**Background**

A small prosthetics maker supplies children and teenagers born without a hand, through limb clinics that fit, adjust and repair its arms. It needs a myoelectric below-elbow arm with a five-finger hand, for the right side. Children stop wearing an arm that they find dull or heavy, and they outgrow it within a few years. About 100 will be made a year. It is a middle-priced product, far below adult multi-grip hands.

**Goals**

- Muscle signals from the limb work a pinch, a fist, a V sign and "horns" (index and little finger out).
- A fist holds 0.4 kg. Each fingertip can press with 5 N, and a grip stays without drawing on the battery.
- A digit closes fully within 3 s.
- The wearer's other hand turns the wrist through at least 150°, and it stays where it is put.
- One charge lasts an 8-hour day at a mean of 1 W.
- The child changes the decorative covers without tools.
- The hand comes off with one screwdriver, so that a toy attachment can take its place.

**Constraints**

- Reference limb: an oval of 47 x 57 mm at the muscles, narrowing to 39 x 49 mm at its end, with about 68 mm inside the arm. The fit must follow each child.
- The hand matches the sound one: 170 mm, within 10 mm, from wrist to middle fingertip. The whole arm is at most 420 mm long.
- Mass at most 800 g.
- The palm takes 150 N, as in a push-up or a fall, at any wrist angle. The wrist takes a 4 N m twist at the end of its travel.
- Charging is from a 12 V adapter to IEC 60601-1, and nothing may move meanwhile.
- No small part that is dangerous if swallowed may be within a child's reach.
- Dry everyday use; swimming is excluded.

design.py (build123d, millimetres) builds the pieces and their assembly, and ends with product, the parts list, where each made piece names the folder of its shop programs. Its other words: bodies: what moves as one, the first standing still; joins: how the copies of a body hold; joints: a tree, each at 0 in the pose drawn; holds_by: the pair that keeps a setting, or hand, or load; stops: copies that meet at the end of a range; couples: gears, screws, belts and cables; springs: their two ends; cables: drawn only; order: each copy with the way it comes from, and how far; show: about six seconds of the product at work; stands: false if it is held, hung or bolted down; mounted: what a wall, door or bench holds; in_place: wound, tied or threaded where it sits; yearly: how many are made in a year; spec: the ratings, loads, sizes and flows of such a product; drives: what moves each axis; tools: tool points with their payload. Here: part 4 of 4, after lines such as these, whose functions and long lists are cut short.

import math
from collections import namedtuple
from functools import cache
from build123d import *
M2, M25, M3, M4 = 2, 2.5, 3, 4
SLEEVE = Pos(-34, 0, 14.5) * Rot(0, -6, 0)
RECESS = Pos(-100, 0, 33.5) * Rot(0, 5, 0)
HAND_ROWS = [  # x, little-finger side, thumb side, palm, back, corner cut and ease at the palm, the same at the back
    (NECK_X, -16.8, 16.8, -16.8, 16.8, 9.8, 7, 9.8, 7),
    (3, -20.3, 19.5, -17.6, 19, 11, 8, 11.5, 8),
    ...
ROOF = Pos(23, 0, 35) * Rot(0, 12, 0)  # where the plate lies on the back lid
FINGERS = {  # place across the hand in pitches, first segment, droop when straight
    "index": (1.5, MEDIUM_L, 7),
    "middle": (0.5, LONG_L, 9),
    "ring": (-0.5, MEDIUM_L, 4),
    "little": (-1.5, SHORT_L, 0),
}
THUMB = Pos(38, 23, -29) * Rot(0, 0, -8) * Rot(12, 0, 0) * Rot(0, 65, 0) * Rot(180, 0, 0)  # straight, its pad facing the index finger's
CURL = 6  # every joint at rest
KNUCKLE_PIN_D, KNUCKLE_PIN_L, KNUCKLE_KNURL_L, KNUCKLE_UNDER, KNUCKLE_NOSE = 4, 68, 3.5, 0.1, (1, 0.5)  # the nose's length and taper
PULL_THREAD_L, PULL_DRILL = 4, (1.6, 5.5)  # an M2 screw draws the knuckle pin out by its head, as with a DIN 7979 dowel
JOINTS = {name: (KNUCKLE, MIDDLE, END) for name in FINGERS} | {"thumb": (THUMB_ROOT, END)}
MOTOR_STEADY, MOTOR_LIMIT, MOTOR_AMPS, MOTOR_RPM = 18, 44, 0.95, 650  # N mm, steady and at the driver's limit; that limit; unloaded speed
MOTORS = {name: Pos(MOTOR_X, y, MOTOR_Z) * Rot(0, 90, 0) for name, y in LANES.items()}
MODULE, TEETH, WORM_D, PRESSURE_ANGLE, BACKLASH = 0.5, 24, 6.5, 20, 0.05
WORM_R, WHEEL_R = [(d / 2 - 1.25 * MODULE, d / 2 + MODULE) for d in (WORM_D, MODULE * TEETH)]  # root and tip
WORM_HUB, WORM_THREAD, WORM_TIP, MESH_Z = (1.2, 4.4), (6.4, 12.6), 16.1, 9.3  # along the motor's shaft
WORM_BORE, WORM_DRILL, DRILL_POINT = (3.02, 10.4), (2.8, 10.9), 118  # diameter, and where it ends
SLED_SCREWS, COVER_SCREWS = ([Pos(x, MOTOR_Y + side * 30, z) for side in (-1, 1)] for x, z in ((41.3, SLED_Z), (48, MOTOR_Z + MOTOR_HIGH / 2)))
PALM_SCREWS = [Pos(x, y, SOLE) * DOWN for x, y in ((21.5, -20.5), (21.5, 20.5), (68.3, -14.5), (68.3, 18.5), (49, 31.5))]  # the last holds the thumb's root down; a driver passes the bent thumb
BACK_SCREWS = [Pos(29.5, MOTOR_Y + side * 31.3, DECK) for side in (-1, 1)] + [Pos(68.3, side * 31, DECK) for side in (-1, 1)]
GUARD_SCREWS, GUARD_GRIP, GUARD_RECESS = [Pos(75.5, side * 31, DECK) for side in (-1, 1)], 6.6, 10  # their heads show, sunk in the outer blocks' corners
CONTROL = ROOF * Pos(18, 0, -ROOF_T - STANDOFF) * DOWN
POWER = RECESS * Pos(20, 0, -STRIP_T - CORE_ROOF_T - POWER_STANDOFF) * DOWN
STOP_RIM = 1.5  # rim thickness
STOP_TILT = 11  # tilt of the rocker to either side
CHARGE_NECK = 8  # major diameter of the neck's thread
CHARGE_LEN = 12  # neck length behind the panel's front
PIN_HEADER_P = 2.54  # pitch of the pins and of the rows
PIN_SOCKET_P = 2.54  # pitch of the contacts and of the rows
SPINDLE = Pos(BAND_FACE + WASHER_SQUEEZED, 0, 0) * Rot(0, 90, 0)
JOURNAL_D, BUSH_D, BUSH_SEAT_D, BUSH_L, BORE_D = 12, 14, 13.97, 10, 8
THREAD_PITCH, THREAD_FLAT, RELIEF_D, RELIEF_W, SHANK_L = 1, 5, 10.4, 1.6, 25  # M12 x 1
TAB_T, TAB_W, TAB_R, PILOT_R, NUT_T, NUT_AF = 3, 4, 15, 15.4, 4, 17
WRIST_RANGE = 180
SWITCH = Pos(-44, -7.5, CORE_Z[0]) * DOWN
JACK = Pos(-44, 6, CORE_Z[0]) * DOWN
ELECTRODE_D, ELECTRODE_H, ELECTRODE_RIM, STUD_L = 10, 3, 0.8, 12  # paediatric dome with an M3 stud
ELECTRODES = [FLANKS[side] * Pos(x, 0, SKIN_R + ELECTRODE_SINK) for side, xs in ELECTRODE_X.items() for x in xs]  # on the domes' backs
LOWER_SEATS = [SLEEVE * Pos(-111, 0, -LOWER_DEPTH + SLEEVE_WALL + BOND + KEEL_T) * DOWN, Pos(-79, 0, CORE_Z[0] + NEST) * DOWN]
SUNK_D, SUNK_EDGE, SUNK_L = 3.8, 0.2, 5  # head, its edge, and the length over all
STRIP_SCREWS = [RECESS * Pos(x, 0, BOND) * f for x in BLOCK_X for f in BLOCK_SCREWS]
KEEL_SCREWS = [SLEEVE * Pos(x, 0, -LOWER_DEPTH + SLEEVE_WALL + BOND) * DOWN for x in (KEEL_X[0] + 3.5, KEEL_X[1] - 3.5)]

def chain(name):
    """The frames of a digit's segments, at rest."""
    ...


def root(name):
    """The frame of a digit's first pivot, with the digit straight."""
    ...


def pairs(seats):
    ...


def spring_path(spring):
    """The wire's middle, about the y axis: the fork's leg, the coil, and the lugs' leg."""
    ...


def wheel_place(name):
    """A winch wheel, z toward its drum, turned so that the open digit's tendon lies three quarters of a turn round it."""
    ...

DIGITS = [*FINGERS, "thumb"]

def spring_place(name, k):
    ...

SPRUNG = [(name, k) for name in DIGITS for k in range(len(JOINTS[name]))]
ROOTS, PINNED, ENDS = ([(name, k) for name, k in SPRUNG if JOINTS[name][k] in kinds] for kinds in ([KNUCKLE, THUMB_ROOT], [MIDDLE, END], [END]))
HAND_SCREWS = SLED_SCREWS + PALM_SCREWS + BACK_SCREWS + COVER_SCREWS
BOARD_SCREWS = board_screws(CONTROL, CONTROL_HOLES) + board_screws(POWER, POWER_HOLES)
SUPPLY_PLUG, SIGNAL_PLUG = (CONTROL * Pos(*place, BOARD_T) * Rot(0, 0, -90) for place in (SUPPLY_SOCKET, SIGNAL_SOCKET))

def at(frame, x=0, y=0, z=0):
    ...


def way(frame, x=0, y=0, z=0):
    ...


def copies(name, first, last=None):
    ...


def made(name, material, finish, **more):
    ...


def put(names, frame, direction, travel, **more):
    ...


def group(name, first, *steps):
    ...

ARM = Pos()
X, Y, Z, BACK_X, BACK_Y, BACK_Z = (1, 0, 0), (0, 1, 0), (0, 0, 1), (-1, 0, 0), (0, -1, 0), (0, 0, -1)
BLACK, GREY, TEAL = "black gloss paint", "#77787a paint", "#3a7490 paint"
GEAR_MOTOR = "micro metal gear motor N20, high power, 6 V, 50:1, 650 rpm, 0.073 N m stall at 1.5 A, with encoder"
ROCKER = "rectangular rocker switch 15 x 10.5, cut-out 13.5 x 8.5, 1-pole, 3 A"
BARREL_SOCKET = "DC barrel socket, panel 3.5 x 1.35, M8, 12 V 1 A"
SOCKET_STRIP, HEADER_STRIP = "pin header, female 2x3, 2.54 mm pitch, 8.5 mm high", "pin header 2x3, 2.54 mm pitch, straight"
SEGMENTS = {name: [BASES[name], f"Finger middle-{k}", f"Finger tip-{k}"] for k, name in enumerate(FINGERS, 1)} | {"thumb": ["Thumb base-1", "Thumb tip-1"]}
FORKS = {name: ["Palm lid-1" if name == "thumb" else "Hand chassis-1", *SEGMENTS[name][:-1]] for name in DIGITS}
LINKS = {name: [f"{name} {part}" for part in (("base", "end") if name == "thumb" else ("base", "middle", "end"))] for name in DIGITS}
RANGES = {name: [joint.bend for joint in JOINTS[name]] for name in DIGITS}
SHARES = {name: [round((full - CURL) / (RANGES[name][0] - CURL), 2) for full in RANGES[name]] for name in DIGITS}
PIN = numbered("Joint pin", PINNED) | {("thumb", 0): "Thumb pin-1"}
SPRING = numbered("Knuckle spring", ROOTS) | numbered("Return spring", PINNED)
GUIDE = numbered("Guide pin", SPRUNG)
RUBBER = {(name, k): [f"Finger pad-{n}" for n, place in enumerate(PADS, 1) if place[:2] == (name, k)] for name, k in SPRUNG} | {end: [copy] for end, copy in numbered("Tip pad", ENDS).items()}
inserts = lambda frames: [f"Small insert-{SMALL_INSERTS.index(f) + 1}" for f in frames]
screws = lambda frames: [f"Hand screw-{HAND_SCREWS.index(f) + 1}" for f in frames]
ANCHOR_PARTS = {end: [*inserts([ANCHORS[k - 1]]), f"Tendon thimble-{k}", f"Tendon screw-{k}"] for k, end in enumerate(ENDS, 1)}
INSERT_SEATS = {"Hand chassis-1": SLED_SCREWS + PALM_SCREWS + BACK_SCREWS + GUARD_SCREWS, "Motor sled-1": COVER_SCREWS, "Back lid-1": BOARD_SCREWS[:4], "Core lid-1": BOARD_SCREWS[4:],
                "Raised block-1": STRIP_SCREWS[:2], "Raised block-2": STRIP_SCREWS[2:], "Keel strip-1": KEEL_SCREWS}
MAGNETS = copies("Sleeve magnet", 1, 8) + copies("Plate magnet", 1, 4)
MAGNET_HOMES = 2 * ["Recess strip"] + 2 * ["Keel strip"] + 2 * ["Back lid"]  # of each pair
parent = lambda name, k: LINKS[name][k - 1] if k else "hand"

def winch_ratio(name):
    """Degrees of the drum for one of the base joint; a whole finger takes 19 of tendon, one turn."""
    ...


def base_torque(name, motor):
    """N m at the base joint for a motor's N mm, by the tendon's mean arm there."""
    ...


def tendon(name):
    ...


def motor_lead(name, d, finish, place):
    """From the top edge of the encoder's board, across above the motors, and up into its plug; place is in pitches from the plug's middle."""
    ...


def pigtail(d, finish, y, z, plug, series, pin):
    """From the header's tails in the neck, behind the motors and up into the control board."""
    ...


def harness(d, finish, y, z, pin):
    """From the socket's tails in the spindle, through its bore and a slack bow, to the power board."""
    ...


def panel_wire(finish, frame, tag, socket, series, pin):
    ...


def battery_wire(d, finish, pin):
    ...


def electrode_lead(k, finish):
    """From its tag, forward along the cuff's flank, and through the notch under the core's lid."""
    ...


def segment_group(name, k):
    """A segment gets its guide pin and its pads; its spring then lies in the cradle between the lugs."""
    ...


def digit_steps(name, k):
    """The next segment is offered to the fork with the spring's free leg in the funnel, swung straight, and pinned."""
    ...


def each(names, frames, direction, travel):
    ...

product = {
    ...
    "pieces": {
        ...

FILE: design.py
        **made("Worm", "stainless steel 420", "stainless steel", threads=[
            {"male": False, "d": M2, "pitch": 0.4, "from": [0, WORM_R[1], sum(WORM_HUB) / 2], "to": [0, WORM_BORE[0] / 2, sum(WORM_HUB) / 2]}]),
        **made("Winch wheel", "phosphor bronze", "bronze"), **made("Winch axle", "stainless steel 303", "stainless steel"),
        **made("Joint pin", "stainless steel 303", "stainless steel"), **made("Thumb pin", "stainless steel 303", "stainless steel"),
        **made("Knuckle pin", "stainless steel 303", "stainless steel", threads=[
            {"male": False, "d": M2, "pitch": 0.4, "from": [0, 0, KNUCKLE_PIN_L], "to": [0, 0, KNUCKLE_PIN_L - PULL_THREAD_L]}]),
        **made("Tendon thimble", "brass C360", "brass"),
        **made("Long finger base", "PA12", BLACK), **made("Medium finger base", "PA12", BLACK), **made("Short finger base", "PA12", BLACK),
        **made("Finger middle", "PA12", BLACK), **made("Finger tip", "PA12", BLACK), **made("Thumb base", "PA12", BLACK), **made("Thumb tip", "PA12", BLACK),
        **made("Return spring", "stainless spring steel 301", "stainless steel", flexible=True), **made("Knuckle spring", "stainless spring steel 301", "stainless steel", flexible=True),
        **made("Finger pad", "rubber NBR", "black rubber"), **made("Tip pad", "rubber NBR", "black rubber"), **made("Palm pad", "rubber NBR", "black rubber"),
        **made("Control board", "FR4", "green"), **made("Power board", "FR4", "green"),
        "Gear motor": {"bought": GEAR_MOTOR, "material": "steel and brass", "finish": "nickel", "grams": 10.5},
        "Motor shaft": {"bought": GEAR_MOTOR, "material": "steel", "finish": "steel", "grams": 1.5},
        "Battery": {"bought": "lithium polymer pack 2S 603450, 7.4 V 1.2 Ah, 5 A, with balancing protection board and thermistor", "material": "cells in foil and shrink sleeve", "finish": "blue plastic", "grams": 48},
        "Stop switch housing": {"bought": ROCKER, "material": "pa66", "finish": "black plastic", "grams": 1.4},
        "Stop switch rocker": {"bought": ROCKER, "material": "pa66", "finish": "red plastic", "grams": 0.5},
        "Charge socket": {"bought": BARREL_SOCKET, "material": "pa6, glass-filled", "finish": "black plastic", "grams": 0.79,
                          "threads": [{"male": True, "d": CHARGE_NECK, "pitch": 0.75, "from": [0, 0, -CHARGE_LEN], "to": [0, 0, 0]}]},
        "Charge socket contacts": {"bought": BARREL_SOCKET, "material": "brass, nickel-plated", "finish": "nickel", "grams": 0.18},
        "Charge socket nut": {"bought": BARREL_SOCKET, "material": "brass, nickel-plated", "finish": "nickel", "grams": 0.62,
                              "threads": [{"male": False, "d": CHARGE_NECK, "pitch": 0.75, "from": [0, 0, -3.9], "to": [0, 0, -2.1]}]},
        "Wrist bush": {"bought": "wrapped composite bush 12 x 14 x 10", "material": "steel, lined with bronze and PTFE", "finish": "bronze", "grams": 3.1},
        "Wrist nut": {"bought": "thin panel nut M12x1, hexagon 17, 4 thick, brass", "material": "brass", "finish": "nickel", "grams": 4.95,
                      "threads": [{"male": False, "d": JOURNAL_D, "pitch": THREAD_PITCH, "from": [0, 0, 0], "to": [0, 0, NUT_T]}]},
        "Wrist socket": {"bought": SOCKET_STRIP, "material": "pbt, glass-filled", "finish": "black plastic", "grams": 0.227},
        "Wrist socket contacts": {"bought": SOCKET_STRIP, "material": "phosphor bronze, gold flash", "finish": "gold", "grams": 0.028},
        "Wrist header": {"bought": HEADER_STRIP, "material": "pa6 or pbt, glass-filled", "finish": "black plastic", "grams": 0.118},
        "Wrist header pins": {"bought": HEADER_STRIP, "material": "brass, gold flash", "finish": "gold", "grams": 0.241},
        **{name: {"bought": f"crimp plug {series}, {ways} ways, keyed", "material": "pa66", "finish": "white plastic", "grams": grams} for name, series, ways, grams in (
            ("Motor plug", "Molex PicoBlade", 6, 0.15), ("Supply plug", "JST XH", 2, 0.3), ("Signal plug", "JST PH", 3, 0.2),
            ("Battery plug", "JST XH", 3, 0.4), ("Harness plug", "JST XH", 5, 0.6), ("Charge plug", "JST PH", 2, 0.2))},
        "Strap": {"bought": "hook-and-loop strap 20 x 300", "material": "fabric", "finish": "black fabric", "grams": 4},
        "Electrode": {"bought": "dry EMG dome electrode for prosthetic sockets, 10 mm, with stud M3 x 12", "material": "stainless steel 316L", "finish": "stainless steel", "grams": 1.9,
                      "threads": [{"male": True, "d": M3, "pitch": 0.5, "from": [0, 0, 0], "to": [0, 0, STUD_L]}]},
        "Electrode nut": {"bought": "ISO4032 M3", "finish": "stainless steel"},
        "Electrode tag": {"bought": "solder tag M3, straight", "material": "brass, tinned", "finish": "tinned", "grams": 0.105},
        "Sleeve magnet": {"bought": "MAGNET 8x3"}, "Plate magnet": {"bought": "MAGNET 8x2"},
        "Magnet screw": {"bought": "countersunk screw M2 x 5, cross recess", "material": "steel", "finish": "blackened steel", "grams": 0.15,
                         "threads": [{"male": True, "d": M2, "pitch": 0.4, "from": [0, 0, -SUNK_L], "to": [0, 0, M2 / 2 - SUNK_D / 2 - SUNK_EDGE]}]},
        **{name: {"bought": "ISO2338 2x8", "finish": "stainless steel"} for name in ("Deflector pin", "Lid dowel")}, "Guide pin": {"bought": "ISO2338 2x6", "finish": "stainless steel"},
        "Tendon screw": {"bought": "ISO7045 M2x4", "finish": "blackened steel"},
        "Cuff insert": {"bought": "INSERT M4x8"}, "Core insert": {"bought": "INSERT M2.5x4"}, "Small insert": {"bought": "INSERT M2x3"},
        "Core screw": {"bought": "ISO7045 M2.5x8", "finish": "blackened steel"}, "Hand screw": {"bought": "ISO7045 M2x6", "finish": "blackened steel"},
        "Cuff screw": {"bought": "ISO7045 M4x12", "finish": "blackened steel"}, "Guard screw": {"bought": "ISO7045 M2x10", "finish": "blackened steel"},
        "Board screw": {"bought": "ISO7045 M2x4"}, "Worm screw": {"bought": "ISO4026 M2x3"}, "Neck screw, nylon patch": {"bought": "ISO7045 M3x10", "finish": "blackened steel"},
    },
    "bodies": {
        "forearm": ["Cuff-1"],
        "rocker": ["Stop switch rocker-1"],
        "hand": ["Hand chassis-1", "Palm lid-1", "Back lid-1", "Knuckle guard-1", "Hand plate-1", "Control board-1", "Motor sled-1", "Wrist spindle-1", "Stop washer-1",
                 "Wrist socket-1", "Wrist socket contacts-1", "Wrist header-1", "Wrist header pins-1", "Neck screw, nylon patch-1",
                 "Wrist nut-1", "Palm pad-1", *copies("Plate magnet", 1, 4), *copies("Strike plate", 5, 6), *copies("Lid dowel", 1, 4), *copies("Gear motor", 1, 5),
                 "Motor cover-1", "Thrust strip-1", "Winch axle-1", "Knuckle pin-1", "Deflector pin-1", *inserts(HAND_SCREWS + GUARD_SCREWS + BOARD_SCREWS[:4]), *screws(HAND_SCREWS),
                 *copies("Guard screw", 1, 2), *copies("Board screw", 1, 4), *copies("Motor plug", 1, 5), "Supply plug-1", "Signal plug-1", PIN["thumb", 0], *[SPRING[name, 0] for name in DIGITS]],
        **{f"{name} worm": [f"Worm-{k}", f"Motor shaft-{k}", f"Worm screw-{k}"] for k, name in enumerate(DIGITS, 1)},
        **{f"{name} wheel": [f"Winch wheel-{k}"] for k, name in enumerate(DIGITS, 1)},
        **{LINKS[name][k]: [SEGMENTS[name][k], GUIDE[name, k], *RUBBER[name, k], *ANCHOR_PARTS.get((name, k), []), *[c[name, k + 1] for c in (PIN, SPRING) if (name, k + 1) in c]] for name, k in SPRUNG},
    },
    "joins": [
        # The pins' knurled ends bite in the cheeks; they are drawn plain
        *[[pin, FORKS[name][k], "press"] for (name, k), pin in PIN.items()],
        *[[part, SEGMENTS[name][k], "glue"] for name, k in SPRUNG for part in (GUIDE[name, k], *RUBBER[name, k])], ["Palm pad-1", "Palm lid-1", "glue"],
        *[[dowel, "Hand chassis-1", "glue"] for dowel in copies("Lid dowel", 1, 4)],
        ["Wrist nut-1", "Wrist spindle-1", "glue"],  # thread locker, once the friction is set
        ["Knuckle pin-1", "Hand chassis-1", "press"], ["Winch axle-1", "Motor sled-1", "press"], ["Deflector pin-1", "Palm lid-1", "glue"],
        ["Wrist bush-1", "Wrist band-1", "press"], ["Wrist socket-1", "Wrist spindle-1", "glue"], ["Wrist header-1", "Hand chassis-1", "glue"],  # the header's glue sets with the hand on a spindle
        ["Stop switch housing-1", "Battery core-1", "snap"],
        *[[a, b, "glue"] for a, b in (("Battery pad-1", "Battery core-1"), ("Battery-1", "Battery pad-1"), ("Cuff liner-1", "Cuff-1"), ("Cone liner-1", "Cuff-1"), ("End pad-1", "Cuff-1"),
                                      ("Brim pad-1", "Cuff liner-1"), ("Brim pad-2", "Cuff liner-1"))],  # peelable tape
        ["Strap-1", "Cuff-1", "tie"],  # looped round the bridges, drawn tight and hooked on itself
        ["Recess strip-1", "Upper sleeve-1", "glue"], ["Keel strip-1", "Lower sleeve-1", "glue"], *[[cap, "Recess strip-1", "glue"] for cap in copies("Raised block", 1, 2)],
        *[[magnet, f"{MAGNET_HOMES[k // 2]}-1", "glue"] for k, magnet in enumerate(MAGNETS)],
        *[[f"Strike plate-{k}", f"{seat}-1", "glue"] for k, seat in enumerate(("Cuff", "Core lid", "Cuff", "Battery core", "Hand plate", "Hand plate"), 1)],
        *[[magnet, f"Strike plate-{k}", "magnet"] for k, magnet in enumerate(MAGNETS[::2], 1)],  # each pair, named by its first magnet, draws one plate through its skin
        # The knurled inserts are melted in with a hot tip
        *[[insert, "Battery core-1", "press"] for insert in copies("Core insert", 1, 8) + copies("Cuff insert", 1, 4)],
        *[[insert, seat, "press"] for seat, frames in INSERT_SEATS.items() for insert in inserts(frames)],
        *[[ANCHOR_PARTS[name, k][0], SEGMENTS[name][k], "press"] for name, k in ENDS],
    ],
    "joints": [
        {"name": "wrist", "type": "hinge", "on": "forearm", "moves": "hand", "at": at(SPINDLE), "axis": way(ARM, *X), "range": [-WRIST_RANGE / 2, WRIST_RANGE / 2],
         "holds_by": ["Friction washer-2", "Stop washer-1"]},
        {"name": "switch", "type": "hinge", "on": "forearm", "moves": "rocker", "at": at(SWITCH, z=STOP_RIM / 2), "axis": way(SWITCH, *Y), "range": [0, 2 * STOP_TILT]},
        *[{"name": LINKS[name][k], "type": "hinge", "on": parent(name, k), "moves": LINKS[name][k], "at": at(chain(name)[k]), "axis": way(chain(name)[k], *Y),
           "range": [-CURL, RANGES[name][k] - CURL]} for name, k in SPRUNG],
        *[{"name": f"{name} wheel", "type": "hinge", "on": "hand", "moves": f"{name} wheel", "at": at(wheel_place(name)), "axis": way(ARM, *BACK_Y)} for name in DIGITS],
        *[{"name": f"{name} worm", "type": "hinge", "on": "hand", "moves": f"{name} worm", "at": at(MOTORS[name], z=MESH_Z), "axis": way(ARM, *X)} for name in DIGITS],
    ],
    # Every finger joint has a butt stop when straight; only those at the roots are listed
    "stops": [{"joint": "wrist", "at": end * WRIST_RANGE / 2, "between": ["Stop washer-1", "Wrist band-1"]} for end in (-1, 1)]
    + [{"joint": LINKS[name][0], "at": -CURL, "between": [SEGMENTS[name][0], FORKS[name][0]]} for name in DIGITS],
    # The worm turns its wheel, whose drum winds up what the tendon's way shortens as the digit curls: 0.22 for a degree of a finger's base.
    # One tendon pulls all joints of a digit: they close round what they meet, not in fixed shares
    "couples": [{"follows": f"{name} wheel", "drive": LINKS[name][0], "ratio": winch_ratio(name), "cable": True} for name in DIGITS]
    + [{"follows": f"{name} worm", "drive": f"{name} wheel", "ratio": TEETH, "between": [f"Worm-{k}", f"Winch wheel-{k}"]} for k, name in enumerate(DIGITS, 1)]
    + [{"follows": LINKS[name][k], "drive": LINKS[name][0], "ratio": SHARES[name][k], "cable": True} for name, k in SPRUNG if k],
    "springs": [{"copy": SPRING[name, k], "from": [parent(name, k), at(spring_place(name, k), *(spring_path(JOINTS[name][k].spring)[0] @ 0))],
                 "to": [LINKS[name][k], at(spring_place(name, k), *(spring_path(JOINTS[name][k].spring)[2] @ 1))]} for name, k in SPRUNG],
    # Each gear motor closes one digit through its worm, drum and tendon, and the springs open it as the drum pays out;
    # the torques are the tendon's at the base joint, before springs and guides
    "drives": [{"joint": LINKS[name][0], "by": [f"Gear motor-{k}", f"Motor shaft-{k}"], "rated": base_torque(name, MOTOR_STEADY), "peak": base_torque(name, MOTOR_LIMIT),
                "speed": round(6 * MOTOR_RPM / TEETH / winch_ratio(name))} for k, name in enumerate(DIGITS, 1)],
    "tools": [{"on": "Palm lid-1", "at": at(ARM, 62, 0, HAND_ROWS[8][3]), "payload_kg": 0.4}],  # the middle of what all five digits hold against the palm
    # Rails. Pack 7.4 V, 5 A -> battery wires -> power board J1 -> fuse 3 A, slow -> J2, panel wires, stop switch -> interlock MOSFET -> J4 -> harness
    #   -> wrist socket and header -> pigtails -> control board J1: 2.8 A with all five drivers at their limit.
    #   Medical adapter (IEC 60601-1, two means of patient protection) 12 V, 1 A -> charge socket -> panel wires -> power board J3 -> fuse 1 A -> two-cell charger,
    #   8.4 V and 0.5 A, with a timer and a window on the pack's thermistor -> main fuse; a plugged adapter opens the interlock MOSFET.
    #   Control board: the pack's 7.4 V to five bridge drivers, which pulse it to 6 V at most and chop at 0.95 A; 3.3 V, 20 mA to amplifier and controller;
    #   a second, switched 3.3 V, 50 mA to the encoders.
    # Each motor has its driver on the control board, and reaches J3 to J7 by a red and a black core; its encoder by a grey cable of four cores in the same plug.
    # Electrodes -> studs, nuts and tags -> electrode leads, soldered and sleeved -> power board J5, guard resistors and blocking capacitors, J4 -> grey screened cable through the wrist -> control board J2 -> instrumentation amplifier.
    # A grip takes no current: when a digit's encoder stops, the controller turns its motor off, and the worm holds. It opens the hand before the pack is flat;
    #   its program isn't written here
    # The stop switch cuts all drives, and the grip stays; a dead hand lets go when the thimbles are unscrewed from the fingertips.
    # The wrist connector's tails are sleeved and potted; the pack's pair is at one end, and a ground pin lies between its plus and the electrodes' pins
    # Leads to the boards are cut 40 longer than they are drawn, so that a lid lifts before its plugs are pulled, and the electrodes' 10 longer, to follow their studs;
    # the tendons' turns on the drums, their knots, and the splices that close their eyes aren't drawn
    "cables": [
        *[tendon(name) for name in DIGITS],
        *[motor_lead(name, *lead) for name in DIGITS for lead in ((0.9, "red plastic", 2.5), (0.9, "black plastic", 1.5), (1.6, "grey plastic", -1))],
        pigtail(1.3, "red plastic", -PIN_HEADER_P, PIN_HEADER_P / 2, SUPPLY_PLUG, "JST XH", 1.25), pigtail(1.3, "black plastic", -PIN_HEADER_P, -PIN_HEADER_P / 2, SUPPLY_PLUG, "JST XH", -1.25),
        pigtail(1.8, "grey plastic", PIN_HEADER_P, PIN_HEADER_P / 2, SIGNAL_PLUG, "JST PH", 0),
        harness(1.3, "red plastic", -PIN_SOCKET_P, PIN_SOCKET_P / 2, 5), harness(1.3, "black plastic", -PIN_SOCKET_P, -PIN_SOCKET_P / 2, 2.5),
        harness(1.8, "grey plastic", PIN_SOCKET_P / 2, -PIN_SOCKET_P / 2, -2.5),
        panel_wire("red plastic", SWITCH, (0, 0, -16.3), "switch", "JST XH", -1.25), panel_wire("red plastic", SWITCH, (5, 0, -16.3), "switch", "JST XH", 1.25),
        panel_wire("red plastic", JACK, (0, 0, -16.8), "charge", "JST PH", 1), panel_wire("black plastic", JACK, (0, -2.6, -16.8), "charge", "JST PH", -1),
        battery_wire(1.3, "red plastic", -2.5), battery_wire(0.9, "white plastic", 0), battery_wire(1.3, "black plastic", 2.5),
        electrode_lead(0, "red plastic"), electrode_lead(1, "blue plastic"), electrode_lead(2, "black plastic"),
    ],
    # Plugs come on their leads, and the harness gets its plug once it is through the spindle. The tendons are knotted in the wheels; once the hand is shut
    # each is drawn to its fingertip, eye first, and the thimble is screwed back in through the eye. The winch takes up the slack, and what the line stretches later
    "order": [
        {"put": ["Battery core-1"]},
        put(copies("Core insert", 1, 4), ARM, X, 8), put(copies("Core insert", 5, 8), ARM, Z, 12), put(copies("Cuff insert", 1, 4), ARM, BACK_X, 12),
        put("Strike plate-4", ARM, BACK_Z, 8),
        put(["Stop switch housing-1", "Stop switch rocker-1"], ARM, BACK_Z, 20), put(["Charge socket-1", "Charge socket contacts-1"], ARM, BACK_Z, 20), put("Charge socket nut-1", ARM, Z, 40),
        put("Battery pad-1", ARM, Z, 40), put("Battery-1", ARM, Z, 40),
        group("spindle", "Wrist spindle-1", put(["Wrist socket-1", "Wrist socket contacts-1"], ARM, X, 15), put("Friction washer-1", ARM, BACK_X, 30)),
        group("wrist", "Wrist band-1", put("Wrist bush-1", ARM, X, 14), put("@spindle", ARM, X, 30), put("Friction washer-2", ARM, BACK_X, 30),
              put("Stop washer-1", ARM, BACK_X, 30), put("Wrist nut-1", ARM, BACK_X, 30)),
        put("@wrist", ARM, X, 30), put(copies("Core screw", 1, 4), ARM, X, 25),
        group("core lid", "Core lid-1", put("Strike plate-2", RECESS, Z, 6), put(inserts(BOARD_SCREWS[4:]), POWER, Z, 25),
              put("Power board-1", POWER, Z, 25), put(copies("Board screw", 5, 8), POWER, Z, 25),
              put(["Battery plug-1", "Supply plug-2", "Charge plug-1", "Harness plug-1", "Signal plug-2"], POWER, Z, 15)),
        put("@core lid", ARM, Z, 25), put(copies("Core screw", 5, 8), ARM, Z, 25),
        group("cuff", "Cuff-1", put("Strike plate-1", RECESS, Z, 6), put("Strike plate-3", SLEEVE, BACK_Z, 6)),
        put("@cuff", ARM, BACK_X, 10), put(copies("Cuff screw", 1, 4), ARM, BACK_X, 95),
        put("End pad-1", ARM, BACK_X, 85), put("Cone liner-1", ARM, BACK_X, 80), put("Cuff liner-1", ARM, BACK_X, 50), put(copies("Brim pad", 1, 2), ARM, BACK_X, 16),
        {"put": ["Strap-1"], "in_place": "wound"},
        # Each dome is turned from inside until its inner nut has drawn it into the foam; the outer nut then locks the tag against that one
        *each(copies("Electrode", 1, 3), ELECTRODES, BACK_Z, 15), *each(copies("Electrode nut", 1, 3), ELECTRODES, Z, 10),
        *each(copies("Electrode tag", 1, 3), ELECTRODES, Z, 10), *each(copies("Electrode nut", 4, 6), ELECTRODES, Z, 10),
        *[segment_group(name, k) for name, k in SPRUNG],
        *[{"group": name, "steps": [{"put": [f"@{LINKS[name][0]}"]}, *digit_steps(name, 1), *digit_steps(name, 2)]} for name in FINGERS],
        group("palm", "Palm lid-1", put("Palm pad-1", ARM, BACK_Z, 5), put("Deflector pin-1", THUMB, BACK_X, 8)),
        *[{"group": f"{name} motor", "steps": [{"put": [f"Gear motor-{k}", f"Motor shaft-{k}"]}, put(f"Worm-{k}", ARM, X, 12), put(f"Worm screw-{k}", ARM, Z, 6)]} for k, name in enumerate(DIGITS, 1)],
        group("drives", "Motor sled-1", put(inserts(COVER_SCREWS), ARM, Z, 8), put("Thrust strip-1", ARM, Y, 60),
              *[{"put": [f"@{name} motor"], "path": [[round(v * travel, 4) for v in way(ARM, *to)] for to, travel in ((BACK_X, 4), (Z, 20))]} for name in DIGITS],
              put("Motor cover-1", ARM, Z, 12), put(screws(COVER_SCREWS), ARM, Z, 15), put(copies("Winch wheel", 1, 5), ARM, BACK_Z, 14), put("Winch axle-1", ARM, Y, 66)),
        group("back lid", "Back lid-1", put(copies("Plate magnet", 1, 4), CONTROL, Z, 35), put(inserts(BOARD_SCREWS[:4]), CONTROL, Z, 35),
              put("Control board-1", CONTROL, Z, 35), put(copies("Board screw", 1, 4), CONTROL, Z, 35), put(["Supply plug-1", "Signal plug-1", *copies("Motor plug", 1, 5)], CONTROL, Z, 30)),
        group("plate", "Hand plate-1", put(copies("Strike plate", 5, 6), ROOF, BACK_Z, 20)),
        group("hand", "Hand chassis-1", put(inserts(SLED_SCREWS + BACK_SCREWS + GUARD_SCREWS), ARM, Z, 35), put(inserts(PALM_SCREWS), ARM, BACK_Z, 6),
              put(["Wrist header-1", "Wrist header pins-1"], ARM, BACK_X, 20), put(copies("Lid dowel", 1, 2), ARM, BACK_Z, 10), put(copies("Lid dowel", 3, 4), ARM, Z, 10),
              *[put(f"@{name}", root(name), X, 25) for name in FINGERS],
              put("Knuckle pin-1", ARM, Y, 75),  # it is pushed on a finger at a time, so that only one is ever held
              put("@drives", ARM, Z, 50), put(screws(SLED_SCREWS), ARM, Z, 35),
              put("Knuckle guard-1", ARM, Z, 30), put(copies("Guard screw", 1, 2), ARM, Z, 25),
              put("@back lid", ARM, Z, 35), put(screws(BACK_SCREWS), ARM, Z, 35),
              put("@palm", ARM, BACK_Z, 20), put(screws(PALM_SCREWS), ARM, BACK_Z, 20), *digit_steps("thumb", 0), *digit_steps("thumb", 1)),
        put("@hand", ARM, X, 20), put("Neck screw, nylon patch-1", ARM, BACK_Z, 20),
        group("keel", "Keel strip-1", put(inserts(KEEL_SCREWS), SLEEVE, BACK_Z, 8), *each(copies("Sleeve magnet", 5, 8), pairs(LOWER_SEATS), Z, 20)),
        *[group(f"block {k}", f"Raised block-{k}", put(inserts(STRIP_SCREWS[2 * k - 2:2 * k]), RECESS, BACK_Z, 8)) for k in (1, 2)],
        group("upper sleeve", "Recess strip-1", put(copies("Sleeve magnet", 1, 4), RECESS, Z, 8), put("@block 1", RECESS, Z, 20), put("@block 2", RECESS, Z, 20),
              put(copies("Magnet screw", 1, 4), RECESS, BACK_Z, 10), put("Upper sleeve-1", SLEEVE, Z, 55)),
        put("@upper sleeve", SLEEVE, Z, 55), put("@keel", SLEEVE, BACK_Z, 15), put("Lower sleeve-1", SLEEVE, BACK_Z, 45), put(copies("Magnet screw", 5, 6), SLEEVE, BACK_Z, 10), put("@plate", ROOF, Z, 30),
    ],
    "show": [
        {"move": {"index base": 44, "middle base": 20, "ring base": 12, "little base": 8, "thumb base": 9, "wrist": -85}, "seconds": 1.2},
        {"move": {"thumb base": -3}, "seconds": 0.4},
        {"move": {"index base": 76, "middle base": 76, "ring base": 76, "little base": 76, "wrist": -45}, "seconds": 1.8},
        {"move": {"index base": 0, "middle base": 0, "wrist": 0}, "seconds": 2},
        {"move": {"thumb base": 45}, "seconds": 0.9},
        {"move": {"ring base": 0, "little base": 0, "thumb base": 0}, "seconds": 2},
    ],
    "stands": False,
    "mounted": ["Cuff-1"],  # strapped to the wearer's limb
    "spec": {
        "grams": 700, "volts": 7.4, "watts": 1, "run_hours": 8,  # mass and mean power are estimates
        "loads": [{"joint": "wrist", "newton_metres": 4}, {"on": "Palm lid-1", "newtons": 150, "way": way(ARM, *Z), "at": at(ARM, 62, 0, HAND_ROWS[8][3])}],  # wrung against its stop; a push-up or a fall
    },
}
